**Kick-off memo: concentration-controlled walking spider**

Our customer sells attention-training games online. Its headband already exists: it reads the wearer's forehead EEG and sends an attention value by Bluetooth. It now needs the toy that answers: an eight-legged robot spider that walks forward while the wearer concentrates and stops when attention or the link drops. Headband and spider sell as one kit, with the spider ready built. Plan on 20,000 a year.

What the spider must do:

- Walk straight on indoor floors at 50 mm/s or more at full attention. No steering is needed.
- Lift its feet at least 10 mm, to get over cables and rug edges.
- Play for 2.5 hours at about half speed, then recharge from a 5 V micro-USB lead.
- Stay within 175 mm long, 120 mm wide and 90 mm high at every point of its step, and weigh under 150 g, so that the present carton and postage band hold.
- Have a handle that keeps fingers off the legs, and an off switch that works without the radio.
- Show its mechanism at work. Buyers film it.

What it must take:

- A child's hand pressing on the body or battery cover with 20 N.
- A charging plug pushed in with 35 N.
- An 8 N knock on top of the handle.
- A fall from a 750 mm table, and parcel handling. Broken legs are the return we fear most.
- Feet held fast while it tries to walk. It must stop driving within 0.5 s, undamaged.

It is for ages 8 and up, under EN 71-1 and EN 62115. The battery may be reachable only with a tool.

The factory cost aim is €10 for the spider without headband. Processes and suppliers are open.

# The design

**One motor for eight feet**

1. *One motor drives all the legs.* A motor for each side would steer, which nobody asks for. It would add 17 g, a second gear train and a second driver against a €10 aim. One shaft across the robot turns both sides, so they step at one rate without control.

2. *Each leg is a Klann six-bar linkage.* The simple alternative is a foot carried round on a crank. A 23 mm stride then needs an 11.5 mm crank, and the body drops and rises 11.5 mm each step. The six-bar gets that stride from a 5 mm crank. The feet lift about 12 mm and the body bobs about 5 mm.

3. *Four legs stand while four swing.* Pins on opposite faces of a crank gear are half a turn apart. The standing feet are the inner pair of one side and the outer pair of the other, 22.2 and 42.8 mm from the middle. Of a 20 N hand load the inner pair takes 20 × 42.8 / 65 = 13.2 N, or 6.6 N a foot at mid-step.

**Turning a fast little motor into a walk**

4. *The motor is a 130-frame type, laid lengthwise.* Crosswise it is 38 mm over its shaft ends. Even at the full 120 mm width only about 43 mm lies between the crank pins' heads, which leaves 5 mm for case and bearings. A crown gear turns the drive through 90° and keeps motor and cross shaft at one height.

5. *The reduction is 87.9:1.* That is 32/10 × 37/11 × 34/14 × 37/11.
   - The shaft gets 0.6 mN·m × 87.9 × 0.65 = 0.034 N·m rated, and 0.14 at stall. Walking is estimated to need up to 0.021.
   - With one 37/11 stage fewer, the rated torque is 0.010 N·m, which is too little.
   - Under load the motor turns about 10,150 rpm, so the cranks turn 10,150 / 87.9 × 16/20 = 92 rpm. Two 23 mm strides a turn give about 70 mm/s.

6. *The gearbox's spur stages share two axes 12 mm apart.* 11 + 37 and 14 + 34 both make 48 teeth at module 0.5. The first idler runs on a bush on the cross shaft, so the case needs only one extra axle. At stall the output teeth carry 0.143 / 0.00925 = 15.5 N, about 40 MPa over 2.5 mm of face. Acetal yields at about 65 MPa, so it takes that briefly and runs quietly with grease.

7. *The cross shaft is a 2.5 mm steel hexagon.* It keys both sides without cross pins. If the far side jams, the 1.9 mm ring groove sees 16 × 143 / (π × 1.9³) = 106 MPa, about a third of drawn C45's yield in shear.

**Legs that lock on, made from few moulds**

8. *Each side is two identical plates with three gears shut between them.* The crank gears run on their own 15.8 mm journals in the plates, so they need no axles or ball bearings. One mould makes all four plates.

9. *Leg joints are bayonets.* Snap joints could be knocked open in a fall. Here studs with two ears pass a keyway and are turned, and each joint opens only at an angle that walking never reaches. Pressed pins then close the linkage.

10. *Legs and links are polycarbonate; plates, module gears and pins are see-through ABS.* Legs take the falls, so they get the tougher plastic. ABS moulds more easily and still shows the gears.

**Keeping the two sides upright under a hand**

11. *The tray carries the sides on four 4 mm prongs.* With the hand at the tray's middle, and even without brace and gussets, the worst prong carries 3.4 N from an outer foot, 29.4 mm beyond the tray's edge: 100 N·mm / 6.3 mm³ = 16 MPa.

12. *A brace ties the sides together underneath.* The outer feet push up outside the prongs and spread the plates' lower edges. With 6.8 N on the outer pair at a 20.3 mm lever, and 26.8 mm between prongs and brace, the brace pulls at most about 5 N. Without it, the prongs bend instead.

**A battery, a cable and a handle on a small back**

13. *The supply is a 180 mAh lithium pouch cell.* 2.5 hours allows 72 mA on average. The cell lies under a lid with two screws, 3 mm clear of it.

14. *The board screws to stands on the lid.* The 35 N plug load goes into the stands, not into the handle. The board leans inside the hoop, which shields it.

15. *The handle is a 3 mm polycarbonate hoop.* An 8 N knock puts 4 N on each post. Where the thickened foot ends, 20.8 mm below the top, that gives 83 / 2.65 = 31 MPa. ABS would have little margin there.

16. *The slide switch works a MOSFET.* It cuts motor and logic, while the charger stays connected. The controller is to read motor current and stop after 0.3 s of stall, with a resettable fuse behind it.

**How each piece is made**

- At 20,000 sets a year every structural plastic piece is injection moulded. Eight legs a set make 160,000 a year from one mould.
- ABS: tray, lid, clip, brace, side plates, module gears, pins, case halves. Plates and module gears are cored where they would be thick.
- PC: hoop, legs, rockers, connecting links. Windows beside the studs let core blades form the ears without slides.
- Acetal: the five gearbox gears. PA6: the shaft bush, so that unlike plastics rub.
- The lid's two slanted screw pilots are drilled, which saves a slide.
- Cross shaft: sawn from drawn hexagon bar, then chamfered and grooved. Foot sleeves: cut from silicone tube. Receiver board: FR4, etched and reflow-soldered.
- Bought: motor, cell, switch, dowel axle, retaining ring, screws, plugs, sockets and shrink sleeves.

**Wires**

- No wire crosses a moving joint.
- Motor leads loop from the board through a tray notch, then between two lugs on the gearbox.
- Cell leads leave by a notch in the lid. Switch leads go down a hole behind the bay.
- Cell, switch and motor each have a keyed plug.

**Assembly**

1. Press the pinion on the motor. Fit ring and output gear to the shaft.
2. Lay axle, bush, gears, motor and shaft in the far case half. Grease, close, and drive two screws.
3. Screw the switch under the tray, seat the tray on the gearbox and push the clip up through it.
4. Tape in the cell, then fit lid, board, plugs and hoop.
5. Build both side modules on a jig, with a timing pin through plates and middle gear.
6. Turn on the leg sets and press in their pins.
7. Push the modules onto shaft and prongs, pull the timing pins and snap in the brace.
8. Stretch on the foot sleeves, pair the headband and test.

To change a cell, pull the hoop and remove the board before opening the lid. That is slow, but it keeps the back compact.

**Check against the brief**

- Size: met, about 155 × 107 × 80 mm over sleeves, pin heads and hoop at full stretch.
- Mass: met on estimate, 120 g. Weigh the first set.
- Speed: to be tested; about 70 mm/s before slip.
- Foot lift: met, about 12 mm.
- Straight walking: to be tested. Both sides share one shaft.
- 2.5 hours at half speed: narrowly missed on estimate. Full speed is estimated at 130 mA, or 1.4 hours. Halving all but the logic's 15 mA still leaves 72.5 mA, just over the 72 allowed, so a larger cell and its bay have to be worked out before release.
- Micro-USB charging: planned on the board, though its socket is not modelled; to be tested.
- 20 N hand: met in the prongs by calculation for a hand at the middle, 16 MPa against about 40 for ABS; off-centre loads, lid and whole robot to be tested.
- 35 N plug: to be tested, mainly at the socket's solder joints.
- 8 N knock: met by calculation, 31 MPa in the hoop, half of what polycarbonate bears, and about 5 MPa in its bosses on the tray.
- Fall and parcel handling: to be tested.
- Held feet: to be tested. The stop depends on firmware still to be written. If one leg takes the whole stall torque, its rocker pin sees about 85 N × 1.95 mm / 4.2 mm³ = 39 MPa, close to what ABS bears, and its leg about 50 MPa at the knee, where polycarbonate bears some 60. These are the weakest places, and the connecting links bend nearly as hard. Before release the rocker pins must change to polycarbonate, and knees and links be thickened unless they pass with their notches reckoned in.
- Stop on lost attention or link: to be tested with the firmware.
- Off switch: met in the planned circuit.
- Fingers off the legs: to be tested with children's hands. The handle's top is about 25 mm from the nearest leg top.
- Visible mechanism: met, with see-through plates and case.
- Standards: to be tested. The screwed lid answers the battery rule.
- €10: not costed; parts, moulds and assembly have yet to be priced. One motor, repeated mouldings and plastic bearings serve it.

Other trade-offs: speed is open loop, and the pinion's bore needs a ±0.035 mm band.

design.py (build123d, millimetres) builds the pieces and their assembly, and ends with product, the parts list, where each made piece names the folder of its shop programs. Its other words: bodies: what moves as one, the first standing still; joins: how the copies of a body hold; joints: a tree, each at 0 in the pose drawn; holds_by: the pair that keeps a setting, or hand, or load; stops: copies that meet at the end of a range; loops: pins that close a linkage; couples: gears, screws, belts and cables; cables: drawn only; order: each copy with the way it comes from, and how far; show: about six seconds of the product at work; yearly: how many are made in a year; spec: the ratings, loads, sizes and flows of such a product; drives: what moves each axis; balances: it walks, flies, swims or balances; tolerances: datums, sizes and fits that matter, by piece. Part 1 of 2:

FILE: design.py
"""Eight-legged walker of an EEG attention trainer. One motor drives eight Klann legs; a radio board sets its speed.
The headband is a remote controller in a housing of its own, and is left out."""
import math

from build123d import *

# x runs across, y from the motor (-y) to the tail. Plates, gears and links lie in their own XY, with z along their pivots.

# Moulding and fits
DRAFT, BORE_DRAFT = 1, 0.6
PLAY, END_PLAY = 0.2, 0.15  # running fits of the legs: on the diameter, and endways
FINE_PLAY, THRUST_PLAY = 0.12, 0.1  # the same in the gearbox
SLIP, SNUG = 0.1, 0.05  # seats: on the diameter, and on one side
CRUSH, CRUSH_RIB_R, CRUSH_L, CRUSH_RIBS = 0.1, 0.3, 3, 3  # a press seat grips by ribs that the peg flattens
LEAD_IN, INSIDE_R = 0.3, 0.5
GATE_D, GATE_WELL = 1.8, (2.8, 0.5)  # a clipped sprue's stub lies below the running faces
PRESSURE_ANGLE = 20

# Klann linkage, as (out, up) from the cross shaft
CRANK_R = 5
LOWER_PIVOT = (34, -10)
UPPER_PIVOT = (15.5, 16)
LOWER_ROCKER_L, UPPER_ROCKER_L = 18, 30.5
LINK_MID, LINK_L = 18.5, 40
THIGH_L, SHIN_L, SHIN_BEND = 27, 44.5, 28
CRANK_POSE = -108  # the crank pins that face +x, from +y toward +z
SHAFT_Z = 32.7

# Side module; levels count outward from its middle plane
MODULE_X = 32.5
SIDE_M, CRANK_TEETH, MIDDLE_TEETH, SIDE_BACKLASH = 1, 20, 16, 0.1
CRANK_OUT = SIDE_M * (CRANK_TEETH + MIDDLE_TEETH) / 2
GEAR_W = 5
PLATE_IN, PLATE_T, PLATE_WEB, PLATE_RIB = GEAR_W / 2 + PLAY, 3, 1.6, 2
PLATE_OUT, PLATE_MID = PLATE_IN + PLATE_T, PLATE_IN + PLATE_T / 2
PLATE_BOTTOM, PLATE_CORNER_R = -15.5, 5
PLATE_FLANK, PLATE_HORN, PLATE_SADDLE, PLATE_HEEL = (31.5, 7.5), (16.5, 22.5), 18.5, 12
RIB_ANGLES = (-125, -32, 32, 110)
WINDOW_D, HUB_HOLE_D = 16, 7
BOSS_D, PIVOT_BOSS_D = 7, 8
PEG_D, PEG_L, PEG_CORE_D, SEAT_L = 4, 3, 1.8, 4.6
PRONG_AT, PRONG_D, PRONG_BOSS_TOP = (8, 13.5), 4, 10
BRACE_AT, BRACE_D, BRACE_THROAT = (8.5, -13.3), 2.6, 2.1
LIP_T, LIP_SLOT, LIP_ROOT, LIP_LAND = 1, 1, -6.5, (-14.5, -14.2)  # the springy lip beside each brace notch
BRACE_KNOT, BRACE_COLLAR_D = (10, 4.5), 4
SPARE_CRANK_R, SPARE_CRANK_D, CRANK_CORE_R, CRANK_CORE_D = 4.5, 3, 5.5, 2.2  # no pin enters a spare hole
MIDDLE_RIM_D, MIDDLE_SPOKE = 10.5, 1.2
INDEX_R, INDEX_D, INDEX_BOSS_D = 5.1, 1.4, 3.6  # a timing pin passes both plates and the middle gear

# Links, legs and their bayonets
LINK_LEVEL, LINK_T, HUB_T = 6.1, 1.8, 2.3
LEG_LEVEL, LEG_HUB_T, LEG_T, LEG_RIB_T, LEG_RIB_W = 10.3, 3.6, 2.4, 3.3, 2
LEG_TOP = LEG_LEVEL + LEG_HUB_T / 2
EYE_D, HUB_D = 4, 8.2
STUD_ROOT_D = 3.85  # drafted to a running fit in the eye
EAR_R, EAR_W, EAR_T = 2.8, 1.6, 1.5
KEYWAY_R, KEYWAY_W = 3, 2
BIG_EYE_D, BIG_HUB_D = 6, 9.6
UPPER_ROCKER_W, LINK_W, LOWER_ROCKER_W = 9.6, 7.4, 5.8
LEG_WIDTHS = (9, 8.8, 4.4)  # at the top, the knee and the ankle
LEG_TOP_SLOPE, TOE_BEND, LEG_EDGE_R, TOE_R = 10, 42, 0.9, 1.2
SPARE_HOLE = (21, 0.8)  # the knee's second place: a stride of 34 in place of 23
POST_EARS, KNEE_KEYWAY = 105, -45  # each bayonet opens only outside its swing
SLEEVE_D, SLEEVE_BORE, SLEEVE_L, TOE_D = 5, 3, 12.5, 3.5  # the sleeve is stretched over the toe
PIN_HOLE_D, PIN_COLLAR_D, PIN_COLLAR_T = 3.5, 8.4, 1.8
PADDLE_W, PADDLE_L, PADDLE_T = 8, 7, 2
CRANK_PIN_L, ROCKER_PIN_L, PIN_SEAT_L, PIN_RIB_L, PIN_MOUTH_L = 9, 5, 5.2, 4.6, 3.2
PIN_BORE = PIN_HOLE_D - 0.04  # the wall holds a pin to 140 N at 16 MPa of hoop stress; in a loose moulding the ribs still hold 65 N

# Gearbox; levels are x
BOX_M, PINION_TEETH, CROWN_TEETH = 0.5, 10, 32
SMALL_TEETH, WHEEL_TEETH = 11, 37  # the first and the last spur stage
WIDE_TEETH, SECOND_TEETH = 14, 34  # the stage between them, whose pinion has room for the bush
BOX_SHIFT, WIDE_SHIFT, BOX_BACKLASH = 0.3, 0.45, 0.05
LONG_TOOTH = 0.2  # modules added to the wheels' tips: the contact ratio is 1.5, and 1.2 with all play taken up
AXLE_Y = -BOX_M * (SMALL_TEETH + WHEEL_TEETH) / 2
AXLE_D, AXLE_L, AXLE_BORE = 2, 22, 2.1  # ISO 2338
AXLE_FOOT, AXLE_SEAT_D, AXLE_ROOM = -10, 1.98, 0.7  # it is pressed to the floor of the far seat; the near one has room for the longest pin
SHAFT_AF, SHAFT_L, SHAFT_CHAMFER = 2.5, 78, 0.5
RING_GROOVE_D, RING_D, RING_T, RING_GAP = 1.9, 4.5, 0.5, 1.6  # DIN 6799
CROWN_BACK, CROWN_ROOT, CROWN_TIP, CROWN_RADII = -4.8, -3.3, -2.2, (7.8, 9)
CROWN_PINION_TOP, CROWN_HUB_D, CROWN_HUB_TOP = 1.2, 4.2, 3.8
FIRST_IDLER, SECOND_IDLER = (-1.2, 0.7, 5.9), (3.9, 5.5, 9.1)  # back, wheel's face, pinion's end
OUTPUT_GEAR, OUTPUT_HUB_D = (6.3, 8.8, 12.5), 5  # back, wheel's face, hub's end
THRUST_D, THRUST_T, RING_WELL = 6, 0.3, (4.7, 0.8)  # the output gear's collars, and its recess for the shaft's ring
BUSH_FLANGE_D, BUSH_FLANGE_T, BUSH_SPACER_D, BUSH_SPIGOT_D = 7, 1.2, 5.2, 4.3
PINION_Y, PINION_L, PINION_BORE = -27, 8, 1.94
PINION_BORE_LIMIT = 0.035  # each way: the widest bore still grips the motor's shaft
CASE_FRONT, CASE_REAR, CASE_H, CASE_HALF, CASE_WALL = -31, 17, 23, 10.5, 1.3
CASE_L, CASE_MIDDLE, CASE_INSIDE = CASE_REAR - CASE_FRONT, (CASE_FRONT + CASE_REAR) / 2, CASE_HALF - CASE_WALL
CASE_CORNER, CASE_BLOCK, CASE_BOSS_TOP, CASE_NOSE = 3, 4.8, OUTPUT_GEAR[2], -45
CASE_SCREWS = [(CASE_FRONT + CASE_CORNER, CASE_CORNER - CASE_H / 2), (CASE_REAR - CASE_CORNER, CASE_H / 2 - CASE_CORNER)]
CASE_PEGS = [(y, -z) for y, z in CASE_SCREWS]
SCREW_D, SCREW_L, SCREW_HOLE_D, SCREW_PILOT_D = 2, 16, 2.2, 1.4
CASE_PEG_D, CASE_PEG_L = 2.3, 2.5
ARM_W, WIRE_D, SUPPLY_WIRE_D = 12, 1, 0.8
SPLICE_D, SPLICE_L, SPLICE_FALL = 1.8, 10, 47  # shrink sleeves, where the plug's thin leads meet the motor's
SPLICES = [(-5, -27, 15), (-6, -29.5, 16)]  # their upper ends, over the tray
WIRE_LUG_Y, WIRE_LUG_L, WIRE_LUG_H = -41, 5, 2.5
# 130 frame
MOTOR_D, MOTOR_FLATS, CAN_L, CAP_L = 20.1, 15.1, 20, 5
MOTOR_BOSS_D, MOTOR_BOSS_L, CAP_BOSS_D, CAP_BOSS_L = 6.15, 1.7, 10, 2.3
MOTOR_SHAFT_D, MOTOR_SHAFT_OUT, MOTOR_SHAFT_BACK = 2, 9.4, 1.3
MOTOR_BACK = CASE_FRONT - CAN_L - CAP_L
TAG_Z, TAG_POCKET, MOTOR_BUSH_D = 5.5, (2.6, 1.2, 3.4), 2.06
CAN_TAB = (0.5, 2.2, 3)
CELL_VOLTS, MOTOR_OHMS = 3.7, 4

# Tray; heights count from its top face, which is level with the prongs
TRAY_Z = PRONG_AT[1]
TRAY_T = TRAY_Z - CASE_H / 2
TRAY_NOSE, TRAY_TAIL, TRAY_HALF, TRAY_TAIL_R = -53, 53, 13, 4
TRAY_CHEEK, TRAY_WIDEST, TRAY_WAIST = (6.5, -49.5), (15.5, -20), 14
BAY_FRONT, BAY_REAR, BAY_W, BAY_WALL, BAY_SIDE_H, BAY_END_H = -24, 33, 14.6, 1.4, 8, 14
BAY_SLOT_W, BAY_SLOT_FLOOR, BAY_END_R, BAY_RETURN = 3, 5, 2, 3.5
PRONG_END, GUSSET_T, GUSSET_H = 27, 1.4, (6.5, 2.6)
TRAY_PEGS, TRAY_PEG_D, TRAY_PEG_L = (-21, 8), 3, 2.2
WIRE_NOTCH_Y, WIRE_HOLE_Y, WIRE_HOLE_D = -30, 37.8, 6  # the hole passes the switch's plug
SWITCH_Y, SWITCH_RIM, SWITCH_RIM_H, SWITCH_SEAT = 46, (21.5, 9.4), 1.5, -3.2
SCREW_BOSS_D, SWITCH_SCREW_L = 4.6, 5
SWITCH_PLATE, SWITCH_BODY, SWITCH_HOLES = (19.5, 5.7, 0.5), (10.5, 5.7, 5), 15  # SS12F15
KNOB_W, KNOB_H, KNOB_TRAVEL, SLIDER_DEPTH = 3, 9, 3, 1.5  # the long knob stands 4.3 over the rim
CELL, CELL_Y = (14, 32, 5), 8  # 501430 pouch with its protection board
CELL_STOP = (3.5, 1.2)  # two ribs ahead of the cell, with its leads between them
LID_T, LID_SCREWS, LID_SCREW_L = 1.5, [(0, -20), (0, 27)], 8
LID_NOTCH_Y, LID_NOTCH = -15.5, (4.4, 3.4)  # the cell's leads leave here
CLIP_Y, CLIP_W, CLIP_T, CLIP_INSIDE, CLIP_BARB, CLIP_HEAD = -21, 8, 1.8, CASE_HALF + 0.7, 0.6, 2.5
CLIP_PAD = (10, 12, 15, 17)  # it props each arm on the gearbox, and so stiffens the barb
HOOP_D, HOOP_FOOT_X, HOOP_TOP_X, HOOP_H, HOOP_R = 3, 11.2, 9.8, 32.5, 5
HOOP_KINK = (13, 21)
HOOP_PEG_D, HOOP_ROOT_D, HOOP_COLLAR, HOOP_BOSS_D, HOOP_BOSS_H = 3.6, 4, (5.2, 1.2), 6.6, 4

# Receiver board, leaning in the hoop with its parts underneath
BOARD_L, BOARD_W, BOARD_T, BOARD_TILT = 37, 13, 1, 65
BOARD_AT = (3.8, -3, 22.5)  # the middle of its plain face, over the tray
BOARD_CORNER = 1
EARS, EAR_PAD_R = [(-12, 9), (13, 9)], 3  # the board's two screws, along it and down from its middle
STAND_W, STAND_L, PILOT_L = 4.4, 8.6, 7.6  # the lid's stands for them
USB_SETBACK, CELL_PLUG_AT, SWITCH_PLUG_AT = 2.75, (-3.3, 2.9), (-3.3, -3.5)
MOTOR_PLUG_AT = (-7, 0.5)  # the back of the socket on the plain face; it opens upward
CELL_WAYS, SWITCH_WAYS, MOTOR_WAYS, PLUG_PITCH = 3, 2, 2, 1  # JST SH
SOCKET_T, SOCKET_H, PLUG_T, PLUG_H, PLUG_IN = 2.9, 4.25, 1.8, 5, 2.95
PLUG_KEY, PLUG_GRIP = (0.6, 1), 0.04


def toward(start, length, angle):
    return (start[0] + length * math.cos(math.radians(angle)), start[1] + length * math.sin(math.radians(angle)))


def heading(a, b):
    return math.degrees(math.atan2(b[1] - a[1], b[0] - a[0]))


def slope(angle):
    return math.tan(math.radians(angle))


def involute(angle):
    return math.tan(angle) - angle


SOLE = toward((THIGH_L, 0), SHIN_L, -SHIN_BEND)
ANKLE = toward(SOLE, -SLEEVE_L, -TOE_BEND)


# Features that several pieces share

def faces_at(level):
    """Places on the two faces of a piece that is symmetric about z = 0, each with its z outward."""
    return [Pos(Z=level), Pos(Z=-level) * Rot(X=180)]


def boss(d, height):
    """A drafted round boss on z = 0."""
    with BuildPart() as part:
        with BuildSketch():
            Circle(d / 2)
        extrude(amount=height, taper=DRAFT)
    return part.part


def pad(length, width, corner_r, height):
    """A drafted block with round corners on z = 0."""
    with BuildPart() as part:
        with BuildSketch():
            RectangleRounded(length, width, corner_r)
        extrude(amount=height)
        draft(part.faces().sort_by(Axis.Z)[1:-1], Plane.XY, DRAFT)
    return part.part


def pocket(length, width, depth, taper):
    """The room of a drafted pocket from z = 0 down, with its inside corners rounded."""
    with BuildPart() as part:
        with BuildSketch():
            Rectangle(length, width)
        extrude(amount=-depth)
        draft(part.faces().sort_by(Axis.Z)[1:-1], Plane.XY, -taper)
        fillet(part.edges() - part.edges().group_by(Axis.Z)[-1], INSIDE_R)
    return part.part


def peg(d, length, taper=0):
    """A peg on z = 0, with a lead-in; straight if it grips."""
    end_r = d / 2 - length * slope(taper)
    with BuildPart() as part:
        with BuildSketch(Plane.XZ):
            Polygon((0, 0), (d / 2, 0), (end_r, length - LEAD_IN), (end_r - LEAD_IN, length), (0, length), align=None)
        revolve(axis=Axis.Z)
    return part.part


def seat(d, depth, taper=0):
    """The room of a hole from z = 0 down, with a lead-in; it has its size at the bottom."""
    mouth_r = d / 2 + depth * slope(taper)
    with BuildPart() as part:
        with BuildSketch(Plane.XZ):
            Polygon((0, 0), (0, -depth), (d / 2, -depth), (mouth_r, -LEAD_IN), (mouth_r + LEAD_IN, 0), align=None)
        revolve(axis=Axis.Z)
    return part.part


def crush_ribs(d, depth, length=CRUSH_L):
    """Ribs that rise from the bottom of a seat, and stand CRUSH into a peg of diameter d."""
    with BuildPart() as part:
        with Locations((0, 0, -depth)), PolarLocations(d / 2 - CRUSH + CRUSH_RIB_R, CRUSH_RIBS, start_angle=90):
            Cylinder(CRUSH_RIB_R, length - LEAD_IN, align=(Align.CENTER, Align.CENTER, Align.MIN))
            with Locations((0, 0, length - LEAD_IN)):
                Cone(CRUSH_RIB_R, CRUSH_RIB_R / 6, LEAD_IN, align=(Align.CENTER, Align.CENTER, Align.MIN))
    return part.part


def press_seat(d, depth):
    """The room of a drafted, ribbed seat from z = 0 down, for a peg of diameter d."""
    with BuildPart() as part:
        add(seat(d + SLIP, depth, BORE_DRAFT))
        add(crush_ribs(d, depth), mode=Mode.SUBTRACT)
    return part.part


def pin_seat(depth, length):
    """The room of a pivot pin's seat from z = 0 down. Its whole wall grips the pin and bears the side load; the ribs take up the mouldings' scatter."""
    with BuildPart() as part:
        add(seat(PIN_BORE, depth))
        add(crush_ribs(PIN_HOLE_D, depth, length), mode=Mode.SUBTRACT)
    return part.part


def keyhole(depth):
    """The room of a bayonet eye from z = 0 down, keyways along x."""
    with BuildPart() as part:
        with BuildSketch():
            Circle(KEYWAY_R)
            Rectangle(2 * KEYWAY_R + 1, KEYWAY_W, mode=Mode.INTERSECT)
        extrude(amount=-depth)
        add(seat(EYE_D, depth))
    return part.part


def stud(grip):
    """A bayonet stud on z = 0, with its ears along x at the height grip."""
    with BuildPart() as part:
        add(peg(STUD_ROOT_D, grip + EAR_T + LEAD_IN, BORE_DRAFT))
        with BuildSketch(Plane.XY.offset(grip)):
            Circle(EAR_R)
            Rectangle(2 * EAR_R + 1, EAR_W, mode=Mode.INTERSECT)
        extrude(amount=EAR_T - LEAD_IN)
    return part.part


def ear_windows(grip):
    """The room under a stud's ears, through which the mould forms them."""
    with BuildPart() as part:
        with BuildSketch():
            Rectangle(2 * KEYWAY_R + PLAY, KEYWAY_W + PLAY)
        extrude(amount=grip, taper=2 * DRAFT)
        add(peg(STUD_ROOT_D, grip + EAR_T + LEAD_IN, BORE_DRAFT), mode=Mode.SUBTRACT)
    return part.part


def root_radius(module, count, shift, dedendum=1.25):
    return module * (count / 2 + shift - dedendum)


def tooth(module, count, shift, backlash, addendum=1, dedendum=1.25):
    """An involute tooth's outline on +x."""
    alpha, pitch_r = math.radians(PRESSURE_ANGLE), module * count / 2
    base_r, root_r, tip_r = pitch_r * math.cos(alpha), root_radius(module, count, shift, dedendum), pitch_r + module * (shift + addendum)
    thickness = module * (math.pi / 2 + 2 * shift * math.tan(alpha)) - backlash
    start_r = max(base_r, root_r)
    radii = [start_r, 0.6 * start_r + 0.4 * tip_r, tip_r]
    halves = [math.degrees(thickness / (2 * pitch_r) + involute(alpha) - involute(math.acos(base_r / r))) for r in radii]
    flanks = [[toward((0, 0), r, way * half) for r, half in zip(radii, halves)] for way in (-1, 1)]
    feet = [toward((0, 0), root_r - 0.2, way * halves[0]) for way in (-1, 1)]
    with BuildSketch() as outline:
        with BuildLine():
            Polyline(flanks[1][0], feet[1], feet[0], flanks[0][0])
            ThreePointArc(flanks[0])
            Line(flanks[0][-1], flanks[1][-1])
            ThreePointArc(flanks[1][::-1])
        make_face()
    return outline.sketch


def barrel(length, end_d, middle_w):
    """A link's outline along x: round ends, and sides that swell to middle_w."""
    with BuildSketch() as outline:
        with BuildLine():
            for way in (-1, 1):
                ThreePointArc((0, way * end_d / 2), (length / 2, way * middle_w / 2), (length, way * end_d / 2))
            ThreePointArc((0, end_d / 2), (-end_d / 2, 0), (0, -end_d / 2))
            ThreePointArc((length, end_d / 2), (length + end_d / 2, 0), (length, -end_d / 2))
        make_face()
    return outline.sketch


# Legs

STUD_GRIP = LEG_TOP + END_PLAY - LINK_LEVEL


def make_leg():
    spine = [(0, 0), (THIGH_L, 0), ANKLE]
    slopes = [LEG_TOP_SLOPE, -LEG_TOP_SLOPE, -TOE_BEND]
    side = lambda widths, way: [toward(p, w / 2, a + way * 90) for p, w, a in zip(spine, widths, slopes)]
    with BuildPart() as leg:
        for widths, thickness, edge_r in ((LEG_WIDTHS, LEG_T, LEG_EDGE_R), ([LEG_RIB_W] * 3, LEG_RIB_T, 0)):
            back, front = side(widths, 1), side(widths, -1)
            with BuildSketch():
                with BuildLine():
                    ThreePointArc(back)
                    ThreePointArc(front)
                    ThreePointArc(back[0], toward((0, 0), -widths[0] / 2, LEG_TOP_SLOPE), front[0])
                    Line(back[-1], front[-1])
                make_face()
            extrude(amount=thickness / 2, both=True)
            if edge_r:
                rim = [e for e in leg.edges().filter_by(GeomType.CIRCLE) if abs(e.center().Z) > thickness / 4]
                fillet(rim, edge_r)
        with BuildSketch():
            Circle(HUB_D / 2 - LEAD_IN)
            with Locations(SPARE_HOLE, (THIGH_L, 0)):
                Circle(HUB_D / 2 - 2 * LEAD_IN)
        extrude(amount=LEG_HUB_T / 2, both=True)
        with BuildSketch(Plane(ANKLE, x_dir=toward((0, 0), 1, -TOE_BEND), z_dir=(0, 0, 1))):
            Rectangle(SLEEVE_L - 1, TOE_D / 2, align=Align.MIN)
        toe_axis = Axis(ANKLE, toward((0, 0), 1, -TOE_BEND))
        revolve(axis=toe_axis)
        fillet(leg.edges().filter_by(GeomType.CIRCLE).sort_by(toe_axis)[-1], TOE_R)
        for at, keyway in (((0, 0), 0), (SPARE_HOLE, KNEE_KEYWAY), ((THIGH_L, 0), KNEE_KEYWAY)):
            with Locations(Pos(*at) * Rot(Z=keyway)):
                with Locations(faces_at(LEG_HUB_T / 2)):
                    add(keyhole(LEG_HUB_T / 2), mode=Mode.SUBTRACT)
    return leg.part


def make_upper_rocker():
    with BuildPart() as rocker:
        with BuildSketch(Plane.XY.offset(LINK_T / 2)):
            add(barrel(UPPER_ROCKER_L, HUB_D, UPPER_ROCKER_W))
        extrude(amount=LINK_T / 2, both=True, taper=DRAFT)
        with Locations((0, 0, LINK_T), (UPPER_ROCKER_L, 0, LINK_T)):
            add(boss(HUB_D - 2 * LEAD_IN, HUB_T - LINK_T))
        with Locations(Rot(X=180)):
            add(keyhole(HUB_T), mode=Mode.SUBTRACT)
        with Locations((UPPER_ROCKER_L, 0)):
            add(stud(STUD_GRIP))
            add(ear_windows(STUD_GRIP), mode=Mode.SUBTRACT)
    return rocker.part


def make_connecting_link():
    with BuildPart() as link:
        with BuildSketch(Plane.XY.offset(LINK_T / 2)):
            add(barrel(LINK_L, LINK_W - 1, LINK_W))
            Circle(BIG_HUB_D / 2)
            with Locations((LINK_L, 0)):
                Circle(HUB_D / 2)
        extrude(amount=LINK_T / 2, both=True, taper=DRAFT)
        for x, d in ((0, BIG_HUB_D), (LINK_MID, LINK_W + LEAD_IN), (LINK_L, HUB_D)):
            with Locations((x, 0, LINK_T)):
                add(boss(d - 2 * LEAD_IN, HUB_T - LINK_T))
        with Locations((0, 0, HUB_T)):
            add(seat(BIG_EYE_D, HUB_T), mode=Mode.SUBTRACT)
        with Locations((LINK_MID, 0), (LINK_L, 0)):
            add(stud(STUD_GRIP))
            add(ear_windows(STUD_GRIP), mode=Mode.SUBTRACT)
    return link.part


def make_lower_rocker():
    with BuildPart() as rocker:
        with BuildSketch():
            Rectangle(LOWER_ROCKER_L, LOWER_ROCKER_W, align=(Align.MIN, Align.CENTER))
        extrude(amount=LINK_T / 2, both=True, taper=DRAFT)
        with BuildSketch():
            Circle(BIG_HUB_D / 2)
            with Locations((LOWER_ROCKER_L, 0)):
                Circle(HUB_D / 2)
        extrude(amount=LEG_HUB_T / 2, both=True, taper=DRAFT)
        with Locations(faces_at(LEG_HUB_T / 2)):
            add(seat(BIG_EYE_D, LEG_HUB_T / 2), mode=Mode.SUBTRACT)
            with Locations((LOWER_ROCKER_L, 0)):
                add(keyhole(LEG_HUB_T / 2), mode=Mode.SUBTRACT)
    return rocker.part


def make_foot_sleeve():
    with BuildPart() as sleeve:
        with BuildSketch():
            Circle(SLEEVE_D / 2)
            Circle(SLEEVE_BORE / 2, mode=Mode.SUBTRACT)
        extrude(amount=SLEEVE_L)
    return sleeve.part


def paddle_pin(shank_l, journal_l):
    """A push pin whose shoulder lies on z = 0: shank below; journal, collar and finger paddle above."""
    shank_r, journal_r, top = PIN_HOLE_D / 2, (BIG_EYE_D - PLAY) / 2, journal_l + PIN_COLLAR_T
    with BuildPart() as pin:
        with BuildSketch(Plane.XZ):
            Polygon((0, -shank_l), (shank_r - LEAD_IN, -shank_l), (shank_r, 2 * LEAD_IN - shank_l), (shank_r, 0), (journal_r, 0), (journal_r, journal_l),
                    (PIN_COLLAR_D / 2, journal_l), (PIN_COLLAR_D / 2, top - LEAD_IN), (PIN_COLLAR_D / 2 - LEAD_IN, top), (0, top), align=None)
        revolve(axis=Axis.Z)
        with BuildSketch(Plane.XZ) as paddle:
            with Locations((0, top - 1)):
                Rectangle(PADDLE_W, PADDLE_L + 1, align=(Align.CENTER, Align.MIN))
            fillet(paddle.vertices().group_by(Axis.Y)[-1], PADDLE_W / 3)
        extrude(amount=PADDLE_T / 2, both=True, taper=DRAFT)
    return pin.part


CRANK_FACE = LINK_LEVEL - END_PLAY
LOWER_BOSS_TOP = LEG_LEVEL - LEG_HUB_T / 2 - END_PLAY


def make_crank_pin():
    return paddle_pin(CRANK_PIN_L, HUB_T + 2 * END_PLAY)


def make_rocker_pin():
    return paddle_pin(ROCKER_PIN_L, LEG_HUB_T + 2 * END_PLAY)


# Side modules

POST_GRIP = LINK_LEVEL + HUB_T + END_PLAY - PLATE_IN
POSTS = [Pos(way * UPPER_PIVOT[0], UPPER_PIVOT[1], PLATE_IN) * Rot(Z=way * POST_EARS) for way in (-1, 1)]
LIP_OUT = BRACE_AT[0] - BRACE_D / 2


def both_ends(point):
    return [(-point[0], point[1]), point]


def plate_outline(inset=0):
    corner = (LOWER_PIVOT[0], PLATE_BOTTOM + PLATE_CORNER_R)
    heel = toward(corner, PLATE_CORNER_R, PLATE_HEEL)
    with BuildSketch() as outline:
        with BuildLine():
            Line((0, PLATE_BOTTOM), (corner[0], PLATE_BOTTOM))
            CenterArc(corner, PLATE_CORNER_R, -90, 90 + PLATE_HEEL)
            ThreePointArc(heel, PLATE_FLANK, PLATE_HORN)
            mirror(about=Plane.YZ)
            ThreePointArc(both_ends(PLATE_HORN)[0], (0, PLATE_SADDLE), PLATE_HORN)
        make_face()
        fillet(outline.vertices().group_by(Axis.Y)[-1], PLATE_RIB + 1)
        if inset:
            offset(amount=-inset)
    return outline.sketch


def plate_pockets():
    """What lies between a plate's rim, rings and ribs."""
    with BuildSketch() as pockets:
        add(plate_outline(PLATE_RIB))
        with Locations(both_ends((CRANK_OUT, 0))):
            Circle(WINDOW_D / 2 + PLATE_RIB, mode=Mode.SUBTRACT)
        Circle(HUB_HOLE_D / 2 + PLATE_RIB, mode=Mode.SUBTRACT)
        Rectangle(2 * CRANK_OUT, PLATE_RIB, mode=Mode.SUBTRACT)
        with Locations(both_ends(PRONG_AT) + both_ends(UPPER_PIVOT) + both_ends(LOWER_PIVOT)):
            Circle(BOSS_D / 2 + PLATE_RIB, mode=Mode.SUBTRACT)
        with Locations((0, INDEX_R)):
            Circle(INDEX_BOSS_D / 2, mode=Mode.SUBTRACT)
        with Locations(both_ends(BRACE_AT)):
            Circle(BRACE_D / 2 + PLATE_RIB, mode=Mode.SUBTRACT)
        with Locations(both_ends((LIP_OUT - LIP_T / 2, LIP_ROOT))):
            SlotOverall(4 * (LIP_ROOT - PLATE_BOTTOM), LIP_T + 2 * (LIP_SLOT + LIP_T), rotation=90, align=(Align.MAX, Align.CENTER), mode=Mode.SUBTRACT)
        for way in (-1, 1):
            for angle in RIB_ANGLES:
                with Locations(Pos(way * CRANK_OUT, 0) * Rot(Z=90 + way * (angle - 90))):
                    Rectangle(WINDOW_D, PLATE_RIB, align=(Align.MIN, Align.CENTER), mode=Mode.SUBTRACT)
    return [face for face in pockets.faces() if face.area > 12]


def plate_sockets():
    """The room of the seats for rocker pins and prongs, each cored on toward the peg or socket behind it."""
    lower, upper = both_ends(LOWER_PIVOT), both_ends(PRONG_AT)
    with BuildPart() as rooms:
        for points, top, d, room in ((lower[::-1], LOWER_BOSS_TOP, PIN_HOLE_D, pin_seat(PIN_SEAT_L, PIN_RIB_L)), (upper, PRONG_BOSS_TOP, PRONG_D, press_seat(PRONG_D, SEAT_L))):
            for point, floor in zip(points, (PLATE_WEB, PEG_L + LEAD_IN)):
                with Locations(Pos(*point, top)):
                    add(room)
                    with Locations(Rot(X=180)):
                        add(boss(d - 2 * LEAD_IN, top - floor))
    return rooms.part


def brace_notches():
    """Each notch has a rigid wall and a barbed lip between two slots. The rod bends the lip 0.4 aside, with 1.7 N and a strain of 1%."""
    out, up = BRACE_AT
    wall, barb = out + BRACE_D / 2, out + BRACE_D / 2 - BRACE_THROAT
    with BuildSketch() as notches:
        with Locations(BRACE_AT):
            Circle(BRACE_D / 2)
        Polygon((LIP_OUT, up), (LIP_OUT, up - LEAD_IN), (barb, LIP_LAND[1]), (barb, LIP_LAND[0]), (LIP_OUT, PLATE_BOTTOM),
                (wall + LEAD_IN, PLATE_BOTTOM), (wall, PLATE_BOTTOM + 2 * LEAD_IN), (wall, up), align=None)
        for x, foot in ((LIP_OUT + LIP_SLOT / 2, up), (LIP_OUT - LIP_T - LIP_SLOT / 2, PLATE_BOTTOM - LIP_SLOT)):
            with Locations((x, (foot + LIP_ROOT) / 2)):
                SlotOverall(LIP_ROOT - foot, LIP_SLOT, rotation=90)
        mirror(about=Plane.YZ)
    return notches.sketch


def make_side_plate():
    """Two alike make a module: each has a peg where the other has a socket."""
    lower, upper = both_ends(LOWER_PIVOT), both_ends(PRONG_AT)
    with BuildPart() as plate:
        with BuildSketch(Plane.XY.offset(PLATE_MID)):
            add(plate_outline())
        extrude(amount=PLATE_T / 2, both=True, taper=DRAFT)
        for level, way in ((PLATE_IN, 1), (PLATE_OUT, -1)):
            with BuildSketch(Plane.XY.offset(level)):
                add(plate_pockets())
            extrude(amount=(PLATE_T - PLATE_WEB) / 2, dir=(0, 0, way), mode=Mode.SUBTRACT)
        for points, d, top in ((lower, PIVOT_BOSS_D, LOWER_BOSS_TOP), (upper, BOSS_D, PRONG_BOSS_TOP), (both_ends(UPPER_PIVOT), BOSS_D, LINK_LEVEL - END_PLAY)):
            with Locations([Pos(*p, PLATE_OUT) for p in points]):
                add(boss(d, top - PLATE_OUT))
        with Locations([Pos(*p, PLATE_IN) * Rot(X=180) for p in lower + upper]):
            add(boss(BOSS_D, PLATE_IN))
        with Locations([Pos(*p) * Rot(X=180) for p in (lower[1], upper[0])]):
            add(peg(PEG_D, PEG_L))
            with Locations((0, 0, PEG_L)):
                add(seat(PEG_CORE_D, PEG_L + PLATE_MID, BORE_DRAFT), mode=Mode.SUBTRACT)
        with Locations([Pos(*p) * Rot(X=180) for p in (lower[0], upper[1])]):
            add(press_seat(PEG_D, PEG_L + LEAD_IN), mode=Mode.SUBTRACT)
        add(plate_sockets(), mode=Mode.SUBTRACT)
        with Locations(Pos(Z=PLATE_IN) * Rot(X=180)):
            add(seat(HUB_HOLE_D, PLATE_T), mode=Mode.SUBTRACT)
            with Locations(both_ends((CRANK_OUT, 0))):
                add(seat(WINDOW_D, PLATE_T), mode=Mode.SUBTRACT)
        with BuildSketch(Plane.XY.offset(PLATE_IN)):
            add(brace_notches())
            with Locations((0, INDEX_R)):
                Circle(INDEX_D / 2)
        extrude(amount=PLATE_T, mode=Mode.SUBTRACT)
        with Locations(POSTS):
            add(stud(POST_GRIP))
            add(ear_windows(POST_GRIP), mode=Mode.SUBTRACT)
    return plate.part


def side_gear(count, first_tooth=0):
    """A toothed blank, drafted both ways from its middle plane."""
    with BuildPart() as one:
        extrude(tooth(SIDE_M, count, 0, SIDE_BACKLASH), amount=GEAR_W / 2)
        draft(one.faces().sort_by(Axis.Z)[1:-1], Plane.XY, BORE_DRAFT)
        mirror(about=Plane.XY)
    with BuildPart() as blank:
        with BuildSketch():
            Circle(root_radius(SIDE_M, count, 0))
        extrude(amount=GEAR_W / 2, both=True, taper=DRAFT)
        with PolarLocations(0, count, start_angle=first_tooth):
            add(one.part)
    return blank.part


def make_crank_gear():
    with BuildPart() as gear:
        add(side_gear(CRANK_TEETH))
        with Locations(faces_at(GEAR_W / 2)):
            add(peg(WINDOW_D - PLAY, CRANK_FACE - GEAR_W / 2, BORE_DRAFT))
        with Locations(faces_at(CRANK_FACE)):
            with Locations(both_ends((CRANK_R, 0))):
                add(pin_seat(CRANK_FACE, PIN_RIB_L / 2), mode=Mode.SUBTRACT)
                add(seat(PIN_BORE, PIN_MOUTH_L, BORE_DRAFT), mode=Mode.SUBTRACT)
            with Locations((0, -SPARE_CRANK_R), (0, SPARE_CRANK_R)):
                add(seat(SPARE_CRANK_D, CRANK_FACE, BORE_DRAFT), mode=Mode.SUBTRACT)
        for way in (-1, 1):
            with BuildSketch(Plane.XY.offset(way * CRANK_FACE)):
                with PolarLocations(CRANK_CORE_R, 4, start_angle=45):
                    Circle(CRANK_CORE_D / 2)
            extrude(amount=CRANK_FACE - PLATE_WEB / 2, dir=(0, 0, -way), taper=DRAFT, mode=Mode.SUBTRACT)
        with Locations((0, 0, CRANK_FACE)):
            add(seat(*GATE_WELL, DRAFT), mode=Mode.SUBTRACT)
            with Locations((0, 0, -GATE_WELL[1])):
                add(boss(GATE_D, GATE_WELL[1] - SLIP))
        with Locations((0, 0, -CRANK_FACE)):
            add(boss(CRANK_CORE_D + 2 * LEAD_IN, 2 * CRANK_FACE - GATE_WELL[1] - PLATE_WEB), mode=Mode.SUBTRACT)
    return gear.part


def hex_seat(across_flats, depth, taper=0):
    """The room of a hexagon bore from z = 0 down, with a lead-in; it has its size at the bottom."""
    with BuildPart() as part:
        with BuildSketch(Plane.XY.offset(-depth)):
            RegularPolygon(across_flats / 2, 6, major_radius=False)
        extrude(amount=depth)
        if taper:
            draft(part.faces().sort_by(Axis.Z)[1:-1], Plane.XY.offset(-depth), -taper)
        Cone(across_flats / 2 - LEAD_IN, across_flats / 2 + LEAD_IN, 2 * LEAD_IN, align=(Align.CENTER, Align.CENTER, Align.MAX))
    return part.part


def make_middle_gear():
    """With its index hole upright, it meshes with both cranks when their pin holes lie in line with the shaft."""
    with BuildPart() as gear:
        add(side_gear(MIDDLE_TEETH, 180 / MIDDLE_TEETH))
        for way in (-1, 1):
            with BuildSketch(Plane.XY.offset(way * GEAR_W / 2)):
                Circle(MIDDLE_RIM_D / 2)
                Circle(HUB_HOLE_D / 2 + LEAD_IN, mode=Mode.SUBTRACT)
                with PolarLocations(0, 2, angular_range=180):
                    Rectangle(MIDDLE_RIM_D + 1, MIDDLE_SPOKE, mode=Mode.SUBTRACT)
                with Locations((0, INDEX_R)):
                    Circle(INDEX_BOSS_D / 2, mode=Mode.SUBTRACT)
            extrude(amount=(GEAR_W - PLATE_WEB) / 2, dir=(0, 0, -way), taper=DRAFT, mode=Mode.SUBTRACT)
        with Locations(faces_at(GEAR_W / 2)):
            add(peg(HUB_HOLE_D - PLAY, PLATE_OUT - GEAR_W / 2, BORE_DRAFT))
        with Locations(faces_at(PLATE_OUT)):
            add(hex_seat(SHAFT_AF + SLIP, PLATE_OUT, BORE_DRAFT), mode=Mode.SUBTRACT)
        with Locations((0, INDEX_R)), Locations(faces_at(GEAR_W / 2)):
            add(seat(INDEX_D, GEAR_W / 2, BORE_DRAFT), mode=Mode.SUBTRACT)
    return gear.part


def make_brace():
    """A bow tie under the gearbox; its four rods snap into the plates and keep the modules from spreading."""
    rod_d, bar_x, rod_y = BRACE_D - 0.1, MODULE_X - PLATE_OUT - END_PLAY - BRACE_D / 2, BRACE_AT[0]
    with BuildPart() as brace:
        with BuildSketch():
            for way in (-1, 1):
                SlotCenterPoint((0, 0), (bar_x, way * rod_y), BRACE_D - LEAD_IN)
            with Locations(both_ends((bar_x, 0))):
                RectangleRounded(BRACE_D, 2 * rod_y + BRACE_D + 1, 0.8)
            RectangleRounded(*BRACE_KNOT, 1)
        extrude(amount=BRACE_D / 2 + 0.1, both=True)
        with Locations([Pos(x * bar_x, y * rod_y) * Rot(Y=90 * x) for x in (-1, 1) for y in (-1, 1)]):
            add(peg(rod_d, MODULE_X + PLATE_OUT + 0.5 - bar_x))
            with Locations((0, 0, MODULE_X - bar_x)):
                Cylinder(BRACE_COLLAR_D / 2, GEAR_W)
    return brace.part


# Gearbox

TOOTH_FORMS = {  # shift, addendum and dedendum; each wheel is shifted in as far as its pinion is shifted out
    PINION_TEETH: (BOX_SHIFT, 1, 1.25),
    SMALL_TEETH: (BOX_SHIFT, 1, 1.2 + LONG_TOOTH), WHEEL_TEETH: (-BOX_SHIFT, 1 + LONG_TOOTH, 1.25),
    WIDE_TEETH: (WIDE_SHIFT, 1, 1.2 + LONG_TOOTH), SECOND_TEETH: (-WIDE_SHIFT, 1 + LONG_TOOTH, 1.25),
}
RING_LEVEL = OUTPUT_GEAR[0] - THRUST_T + RING_WELL[1] - RING_T
BUSH_FACE, BUSH_SHOULDER = THRUST_PLAY - CASE_INSIDE, FIRST_IDLER[0] - THRUST_PLAY
FIRST_BORE = BUSH_SPIGOT_D + FINE_PLAY - 2 * (FIRST_IDLER[2] - BUSH_SHOULDER) * slope(BORE_DRAFT)  # drafted like the spigot that it runs on
OUTPUT_GATE = (6, 0, OUTPUT_GEAR[0])  # its stub ends 0.6 clear of the second idler


def teeth(count):
    shift, addendum, dedendum = TOOTH_FORMS[count]
    with BuildSketch() as outline:
        Circle(root_radius(BOX_M, count, shift, dedendum))
        with PolarLocations(0, count):
            add(tooth(BOX_M, count, shift, BOX_BACKLASH, addendum, dedendum))
    return outline.sketch


def make_motor_pinion():
    """Pressed on until the floor of its bore meets the shaft's end."""
    depth = CASE_FRONT + MOTOR_SHAFT_OUT - PINION_Y
    with BuildPart() as pinion:
        extrude(teeth(PINION_TEETH), amount=PINION_L)
        with Locations(Rot(X=180)):
            add(seat(PINION_BORE, depth), mode=Mode.SUBTRACT)
    return pinion.part


def crown_section(r):
    """A crown tooth across, at radius r: the rack that meshes with the motor pinion there."""
    alpha, pitch_r = math.radians(PRESSURE_ANGLE), BOX_M * PINION_TEETH / 2
    rolling_r = r * PINION_TEETH / CROWN_TEETH
    flank = math.acos(pitch_r * math.cos(alpha) / rolling_r)
    gap = 2 * rolling_r * (BOX_M * (math.pi / 2 + 2 * BOX_SHIFT * math.tan(alpha)) / (2 * pitch_r) + involute(alpha) - involute(flank))
    half = lambda level: min((2 * math.pi * r / CROWN_TEETH - gap - BOX_BACKLASH) / 2 - (level + rolling_r) * math.tan(flank), math.pi * r / CROWN_TEETH - 0.15)
    return [(-half(CROWN_ROOT), CROWN_ROOT), (half(CROWN_ROOT), CROWN_ROOT), (half(CROWN_TIP), CROWN_TIP), (-half(CROWN_TIP), CROWN_TIP)]


def make_crown_gear():
    with BuildPart() as one:
        for r in CROWN_RADII:
            with BuildSketch(Plane.YZ.offset(r)):
                Polygon(*crown_section(r), align=None)
        loft(ruled=True)
    with BuildPart() as gear:
        with BuildSketch(Plane.XY.offset(CROWN_BACK)):
            Circle(CROWN_RADII[1] + 0.1)
        extrude(amount=CROWN_ROOT - CROWN_BACK)
        with PolarLocations(0, CROWN_TEETH):
            add(one.part)
        with BuildSketch(Plane.XY.offset(CROWN_ROOT)):
            add(teeth(SMALL_TEETH))
        extrude(amount=CROWN_PINION_TOP - CROWN_ROOT)
        with Locations((0, 0, CROWN_PINION_TOP)):
            add(boss(CROWN_HUB_D, CROWN_HUB_TOP - CROWN_PINION_TOP))
        with Locations(Pos(Z=CROWN_BACK) * Rot(X=180)):
            add(seat(AXLE_BORE, CROWN_HUB_TOP - CROWN_BACK), mode=Mode.SUBTRACT)
    return gear.part


def idler(levels, wheel, pinion, bore, taper=0):
    back, face, end = levels
    with BuildPart() as gear:
        with BuildSketch(Plane.XY.offset(back)):
            add(teeth(wheel))
        extrude(amount=face - back)
        with BuildSketch(Plane.XY.offset(face)):
            add(teeth(pinion))
        extrude(amount=end - face)
        with Locations(Pos(Z=back) * Rot(X=180)):
            add(seat(bore, end - back, taper), mode=Mode.SUBTRACT)
    return gear.part


def make_first_idler():
    """Runs on the round spigot of the shaft's bush."""
    return idler(FIRST_IDLER, WHEEL_TEETH, WIDE_TEETH, FIRST_BORE, BORE_DRAFT)


def make_second_idler():
    return idler(SECOND_IDLER, SECOND_TEETH, SMALL_TEETH, AXLE_BORE)


def make_output_gear():
    """Pressed on up to the shaft's ring. A collar on each face keeps its teeth off the second idler and the wall."""
    back, face, end = OUTPUT_GEAR
    floor = RING_LEVEL + RING_T
    with BuildPart() as gear:
        with BuildSketch(Plane.XY.offset(back)):
            add(teeth(WHEEL_TEETH))
        extrude(amount=face - back)
        with Locations(Pos(Z=back) * Rot(X=180)):
            add(boss(THRUST_D, THRUST_T))
        with Locations((0, 0, face)):
            add(boss(THRUST_D + 1, THRUST_T))
            add(peg(OUTPUT_HUB_D - FINE_PLAY, end - face))
        with BuildSketch(Plane.XY.offset(floor)):
            Circle(RING_WELL[0] / 2)
        extrude(amount=-RING_WELL[1], mode=Mode.SUBTRACT)
        with Locations(Pos(Z=floor) * Rot(X=180)):
            add(hex_seat(SHAFT_AF + SNUG, end - floor), mode=Mode.SUBTRACT)
            add(crush_ribs(SHAFT_AF, end - floor, end - floor - 2 * LEAD_IN))
        with Locations(Pos(OUTPUT_GATE) * Rot(X=180)):
            add(boss(GATE_D, THRUST_T - SLIP))
    return gear.part


def make_shaft_bush():
    """The hexagon shaft's round journal in the far case, and the first idler's. It ends against the shaft's ring, and so sets the end float."""
    with BuildPart() as bush:
        with Locations((0, 0, BUSH_FACE)):
            add(boss(BUSH_FLANGE_D, BUSH_FLANGE_T))
            add(boss(BUSH_SPACER_D + 2 * (BUSH_SHOULDER - BUSH_FACE) * slope(DRAFT), BUSH_SHOULDER - BUSH_FACE))
        with Locations((0, 0, BUSH_SHOULDER)):
            add(peg(BUSH_SPIGOT_D, RING_LEVEL - BUSH_SHOULDER, BORE_DRAFT))
        with Locations(Pos(Z=BUSH_FACE) * Rot(X=180)):
            add(peg(OUTPUT_HUB_D - FINE_PLAY, CASE_BOSS_TOP + BUSH_FACE))
        for end, depth in ((Pos(Z=RING_LEVEL), RING_LEVEL - BUSH_SHOULDER), (Pos(Z=-CASE_BOSS_TOP) * Rot(Y=180), CASE_BOSS_TOP + BUSH_SHOULDER)):
            with Locations(end):  # the bore is drafted to both ends; three straight ribs lie on the shaft's flats
                add(hex_seat(SHAFT_AF + SNUG, depth, BORE_DRAFT), mode=Mode.SUBTRACT)
                add(crush_ribs(SHAFT_AF + 2 * CRUSH, depth, depth - LEAD_IN))
    return bush.part


def make_cross_shaft():
    corner_r, end = SHAFT_AF / math.sqrt(3), SHAFT_L / 2
    with BuildPart() as shaft:
        with BuildSketch():
            RegularPolygon(SHAFT_AF / 2, 6, major_radius=False)
        extrude(amount=end, both=True)
        with BuildSketch(Plane.XZ):
            for way in (-1, 1):
                Polygon((corner_r - SHAFT_CHAMFER, way * end), (corner_r + SHAFT_CHAMFER, way * end), (corner_r + SHAFT_CHAMFER, way * (end - 2 * SHAFT_CHAMFER)), align=None)
            with Locations((RING_GROOVE_D / 2, RING_LEVEL + RING_T)):
                Rectangle(SHAFT_AF, RING_T + SNUG, align=(Align.MIN, Align.MAX))
        revolve(axis=Axis.Z, mode=Mode.SUBTRACT)
    return shaft.part


def motor_section(more=0):
    with BuildSketch() as section:
        Circle(MOTOR_D / 2 + more)
        Rectangle(2 * MOTOR_D, MOTOR_FLATS + 2 * more, mode=Mode.INTERSECT)
    return section.sketch


ALONG_MOTOR = Plane((CASE_FRONT, 0, 0), x_dir=(0, 1, 0), z_dir=(1, 0, 0))


def motor_sleeve(side, more, front, rear):
    """One side of the motor's section grown by more, from front to rear, with drafted ends."""
    with BuildPart() as sleeve:
        extrude(ALONG_MOTOR * motor_section(more), amount=2 * CAN_L, both=True)
        with BuildSketch():
            with Locations(((front + rear) / 2, 0)):
                Rectangle(rear - front, 2 * CASE_H)
        extrude(amount=CASE_HALF, dir=(0, 0, side), taper=DRAFT, mode=Mode.INTERSECT)
    return sleeve.part


def case_body(side):
    """A case half before it is hollowed; x is the robot's y, and the seam lies on z = 0."""
    with BuildPart() as body:
        add(motor_sleeve(side, CASE_WALL, CASE_NOSE, CASE_FRONT + CASE_WALL))
        with Locations(Pos(CASE_MIDDLE, 0) * Rot(X=90 - 90 * side)):
            add(pad(CASE_L, CASE_H, 2, CASE_HALF))
    return body.part


def case_half(side):
    """What the two halves share."""
    with BuildPart() as half:
        add(case_body(side))
        with Locations(Pos(CASE_MIDDLE, 0) * Rot(X=90 + 90 * side)):
            add(pocket(CASE_L - 2 * CASE_WALL, CASE_H - 2 * CASE_WALL, CASE_INSIDE, DRAFT), mode=Mode.SUBTRACT)
        with Locations([Pos(*p, side * CASE_INSIDE) * Rot(X=90 + 90 * side) for p in CASE_SCREWS + CASE_PEGS]):
            add(pad(CASE_BLOCK, CASE_BLOCK, 1, CASE_INSIDE))
        add(motor_sleeve(side, SNUG, MOTOR_BACK, CASE_FRONT + END_PLAY), mode=Mode.SUBTRACT)
        with BuildSketch(ALONG_MOTOR):
            Circle(MOTOR_BOSS_D / 2 + SNUG)
        extrude(amount=2 * CASE_WALL, both=True, mode=Mode.SUBTRACT)
        with Locations([Pos(y, CASE_H / 2) * Rot(X=-90) for y in TRAY_PEGS]):
            add(seat(TRAY_PEG_D, 1.5 * CASE_WALL), mode=Mode.SUBTRACT)
        with Locations(Rot(X=90 - 90 * side)):
            with Locations((AXLE_Y, 0, CASE_HALF)):
                add(boss(AXLE_D + 2 * CASE_WALL, (AXLE_FOOT + AXLE_L + AXLE_ROOM if side > 0 else -AXLE_FOOT) + CASE_WALL - CASE_HALF))
            with Locations((0, 0, CASE_HALF)):
                add(boss(OUTPUT_HUB_D + 2 * CASE_WALL, CASE_BOSS_TOP - CASE_HALF))
            with Locations(Pos(Z=CASE_INSIDE) * Rot(X=180)):
                add(seat(OUTPUT_HUB_D, CASE_BOSS_TOP - CASE_INSIDE), mode=Mode.SUBTRACT)
    return half.part


def make_near_case():
    with BuildPart() as half:
        add(case_half(1))
        with BuildSketch(Plane.XY.offset(MOTOR_FLATS / 2 + CASE_WALL)):
            with Locations((WIRE_LUG_Y, 0)), GridLocations(0, 2 * WIRE_D + CASE_WALL + PLAY, 1, 2):
                RectangleRounded(WIRE_LUG_L, CASE_WALL, 0.4)
        extrude(amount=WIRE_LUG_H, taper=DRAFT)
        with Locations(Pos(AXLE_Y, 0, CASE_INSIDE) * Rot(X=180)):
            add(seat(AXLE_D, AXLE_FOOT + AXLE_L + AXLE_ROOM - CASE_INSIDE), mode=Mode.SUBTRACT)
        with Locations([Pos(*p) * Rot(X=180) for p in CASE_PEGS]):
            add(peg(CASE_PEG_D, CASE_PEG_L))
        for points, depth in ((CASE_SCREWS, CASE_HALF), (CASE_PEGS, CASE_INSIDE)):
            with Locations([Pos(*p, CASE_HALF) for p in points]):
                add(seat(SCREW_HOLE_D, depth, BORE_DRAFT), mode=Mode.SUBTRACT)
    return half.part


def make_far_case():
    arm_in, arm_out, hook = -MOTOR_FLATS / 2 - SNUG, -MOTOR_FLATS / 2 - CASE_WALL, MOTOR_BACK - END_PLAY
    with BuildPart() as half:
        add(case_half(-1))
        with BuildSketch(Plane.XZ):  # the arm that hooks behind the motor
            Polygon((CASE_NOSE + 1, arm_in), (hook, arm_in), (hook, -CAP_BOSS_D / 2 - PLAY), (hook - CASE_WALL, -CAP_BOSS_D / 2 - PLAY),
                    (hook - CASE_WALL - 0.1, arm_out), (CASE_NOSE + 1, arm_out), align=None)
        extrude(amount=ARM_W / 2, both=True)
        with Locations((AXLE_Y, 0, -CASE_INSIDE)):
            add(boss(AXLE_D + 2 * CASE_WALL, CASE_INSIDE + CROWN_BACK - THRUST_PLAY))
        with Locations((AXLE_Y, 0, CROWN_BACK - THRUST_PLAY)):
            add(seat(AXLE_SEAT_D, CROWN_BACK - THRUST_PLAY - AXLE_FOOT), mode=Mode.SUBTRACT)
        for points, d in ((CASE_SCREWS, SCREW_PILOT_D), (CASE_PEGS, SCREW_HOLE_D)):
            with Locations(points):
                add(seat(d, CASE_HALF, BORE_DRAFT), mode=Mode.SUBTRACT)
    return half.part


# Tray, lid, clip and hoop

SWITCH_SCREWS = both_ends((SWITCH_HOLES / 2, SWITCH_Y))
CELL_END, LID_TOP = CELL_Y - CELL[1] / 2, BAY_SIDE_H + LID_T
BOARD_ON_TRAY = Pos(BOARD_AT) * Rot(Y=180 + BOARD_TILT) * Rot(Z=90)
STANDS = [BOARD_ON_TRAY * Pos(*ear, BOARD_T) * Rot(X=180) for ear in EARS]  # on the stands' faces, with z out of them

def make_tray():
    bay_half, bay_middle, bay_l = BAY_W / 2 + BAY_WALL, (BAY_FRONT + BAY_REAR) / 2, BAY_REAR - BAY_FRONT
    shoulder = MODULE_X - PRONG_BOSS_TOP
    with BuildPart() as tray:
        with BuildSketch() as floor:
            with BuildLine():
                Spline((0, TRAY_NOSE), TRAY_CHEEK, TRAY_WIDEST, (TRAY_HALF, TRAY_WAIST), tangents=((1, 0), (0, 1)))
                Polyline((TRAY_HALF, TRAY_WAIST), (TRAY_HALF, TRAY_TAIL), (0, TRAY_TAIL))
                mirror(about=Plane.YZ)
            make_face()
            fillet([v for v in floor.vertices().group_by(Axis.Y)[-1] if abs(v.X) > 1], TRAY_TAIL_R)
            with Locations(both_ends((HOOP_FOOT_X, 0))):
                Circle(HOOP_BOSS_D / 2)
            with Locations((TRAY_WIDEST[0] - 1, WIRE_NOTCH_Y)):
                SlotOverall(8, 2 * WIRE_D + 1, mode=Mode.SUBTRACT)
            with Locations((0, WIRE_HOLE_Y)):
                Circle(WIRE_HOLE_D / 2, mode=Mode.SUBTRACT)
            with Locations(both_ends((CLIP_INSIDE + (CLIP_T - CLIP_BARB) / 2, CLIP_Y))):
                Rectangle(CLIP_T + CLIP_BARB + PLAY, CLIP_W + PLAY, mode=Mode.SUBTRACT)
        extrude(amount=-TRAY_T)
        with BuildSketch():
            with Locations((0, bay_middle)):
                RectangleRounded(2 * bay_half, bay_l + 2 * BAY_WALL, 1)
        extrude(amount=BAY_END_H, taper=DRAFT / 2)
        with Locations((0, bay_middle, BAY_END_H)):
            flare = 2 * BAY_END_H * slope(DRAFT / 2)
            add(pocket(BAY_W + flare, bay_l + flare, BAY_END_H, DRAFT / 2), mode=Mode.SUBTRACT)
        with BuildSketch(Plane.YZ):  # the side walls are lower than the ends
            with Locations((bay_middle, BAY_SIDE_H)):
                Trapezoid(bay_l - 2 * BAY_RETURN + 2 * BAY_END_H * slope(10), BAY_END_H, 100, align=(Align.CENTER, Align.MIN))
        extrude(amount=TRAY_HALF, both=True, mode=Mode.SUBTRACT)
        with BuildSketch(Plane.XZ):  # the end walls' round shoulders
            with Locations((0, BAY_END_H)):
                Rectangle(2 * TRAY_HALF, BAY_END_R, align=(Align.CENTER, Align.MAX))
                RectangleRounded(2 * bay_half, 4 * BAY_END_R, BAY_END_R, align=(Align.CENTER, Align.MAX), mode=Mode.SUBTRACT)
        extrude(amount=TRAY_TAIL, both=True, mode=Mode.SUBTRACT)
        with BuildSketch(Plane.XZ):  # slots for the leads
            with Locations((0, BAY_SLOT_FLOOR)):
                Trapezoid(BAY_SLOT_W + 0.6, BAY_END_H, 90 + DRAFT, align=(Align.CENTER, Align.MIN))
        extrude(amount=TRAY_TAIL, both=True, mode=Mode.SUBTRACT)
        with Locations(both_ends((bay_half - (CELL_STOP[0] + BAY_WALL + 0.5) / 2, CELL_END - PLAY - CELL_STOP[1] / 2))):
            add(pad(CELL_STOP[0] + BAY_WALL - 0.5, CELL_STOP[1], 0.4, CELL[2] + 1))
        with Locations(LID_SCREWS):
            add(boss(SCREW_BOSS_D, BAY_SIDE_H))
            with Locations((0, 0, BAY_SIDE_H)):
                add(seat(SCREW_PILOT_D, PILOT_L, BORE_DRAFT), mode=Mode.SUBTRACT)
        for x in (-1, 1):
            for y in (-PRONG_AT[0], PRONG_AT[0]):
                with Locations(Pos(x * (bay_half - 0.5), y) * Rot(Y=90 * x)):
                    add(peg(PRONG_D, PRONG_END - bay_half + 0.5))
                for at, height in zip((bay_half - 0.5, shoulder), GUSSET_H):
                    with BuildSketch(Plane.YZ.offset(x * at)):
                        with Locations((y, 0)):
                            Trapezoid(GUSSET_T, height, 90 - DRAFT, align=(Align.CENTER, Align.MIN))
                loft(ruled=True)
        with Locations(both_ends((HOOP_FOOT_X, 0))):
            add(boss(HOOP_BOSS_D, HOOP_BOSS_H))
            with Locations((0, 0, HOOP_BOSS_H)):
                add(press_seat(HOOP_PEG_D, HOOP_BOSS_H + TRAY_T), mode=Mode.SUBTRACT)
        with Locations([Pos(0, y, -TRAY_T) * Rot(X=180) for y in TRAY_PEGS]):
            add(peg(TRAY_PEG_D - PLAY, TRAY_PEG_L))
        with BuildSketch():  # a rim guards the switch's knob
            with Locations((0, SWITCH_Y)):
                RectangleRounded(*SWITCH_RIM, 3)
                RectangleRounded(*[size - 2 * BAY_WALL for size in SWITCH_RIM], 3 - BAY_WALL, mode=Mode.SUBTRACT)
        extrude(amount=SWITCH_RIM_H)
        with BuildSketch():
            with Locations((0, SWITCH_Y)):
                Rectangle(KNOB_W + KNOB_TRAVEL + 4 * PLAY, KNOB_W + 4 * PLAY)
        extrude(amount=-TRAY_T, mode=Mode.SUBTRACT)
        with Locations(SWITCH_SCREWS):
            add(boss(SCREW_BOSS_D, SWITCH_RIM_H))
            with Locations(Rot(X=180)):
                add(boss(SCREW_BOSS_D, -SWITCH_SEAT))
            with Locations(Pos(Z=SWITCH_SEAT) * Rot(X=180)):
                add(seat(SCREW_PILOT_D + SLIP, SWITCH_RIM_H - SWITCH_SEAT), mode=Mode.SUBTRACT)
    return tray.part


def lid_moulding():
    """The lid before its pilots are drilled."""
    bay_middle, bay_l, inner_w = (BAY_FRONT + BAY_REAR) / 2, BAY_REAR - BAY_FRONT, BAY_W - PLAY
    face, down = STANDS[0].position, Plane(BOARD_ON_TRAY).y_dir
    top, chin = face - down * STAND_W / 2, face + down * STAND_W / 2
    heel = top + Plane(BOARD_ON_TRAY).z_dir * STAND_L
    with BuildPart() as lid:
        with BuildSketch(Plane.XY.offset(BAY_SIDE_H)):
            with Locations((0, bay_middle)):
                RectangleRounded(inner_w, bay_l - PLAY, 1)
                RectangleRounded(BAY_W + 2 * BAY_WALL - PLAY, bay_l - 2 * BAY_RETURN - PLAY, 0.5)
            with Locations((-BAY_W / 2 - BAY_WALL, LID_NOTCH_Y)):
                RectangleRounded(2 * LID_NOTCH[0], LID_NOTCH[1], 1, mode=Mode.SUBTRACT)
        extrude(amount=LID_T)
        with Locations([(*p, LID_TOP) for p in LID_SCREWS]):
            add(seat(SCREW_HOLE_D, LID_T), mode=Mode.SUBTRACT)
        for stand in STANDS:
            with BuildPart() as block:
                with BuildSketch(Plane.XZ.offset(-stand.position.Y)):
                    Polygon((heel.X - LEAD_IN, LID_TOP), (chin.X + LEAD_IN, LID_TOP), (chin.X, chin.Z), (top.X, top.Z), (heel.X, heel.Z), align=None)
                extrude(amount=STAND_W / 2, both=True)
                draft(block.faces().filter_by(Axis.Y), Plane.XY.offset(LID_TOP), DRAFT)
    return lid.part


def make_lid():
    """Shuts the cell in, 3 over its foil, and opens only to a screwdriver. Its two stands take the board and the charging plug's push"""
    with BuildPart() as lid:
        add(lid_moulding())
        with Locations(STANDS):
            Hole(SCREW_PILOT_D / 2, PILOT_L)
    return lid.part


def make_clip():
    """Straps the gearbox to the tray; the gearbox's underside lies on y = 0."""
    outside, catch = CLIP_INSIDE + CLIP_T, CASE_H + TRAY_T + PLAY
    with BuildPart() as clip:
        with BuildSketch() as profile:
            prop = zip((CLIP_INSIDE, CASE_HALF + SLIP, CASE_HALF + SLIP, CLIP_INSIDE), CLIP_PAD)
            half = [(CLIP_INSIDE, 0), *prop, (CLIP_INSIDE, catch + CLIP_HEAD), (outside - CLIP_BARB, catch + CLIP_HEAD), (outside + CLIP_BARB, catch + 0.5),
                    (outside + CLIP_BARB, catch), (outside, catch), (outside, -CLIP_T)]
            Polygon(*reversed(half), *[(-x, y) for x, y in half], align=None)
            fillet(profile.vertices().group_by(Axis.Y)[0], CLIP_T + 0.6)
            fillet([v for v in profile.vertices() if abs(v.Y) < 0.01], 0.6)
        extrude(amount=CLIP_W / 2, both=True, taper=DRAFT / 2)
    return clip.part
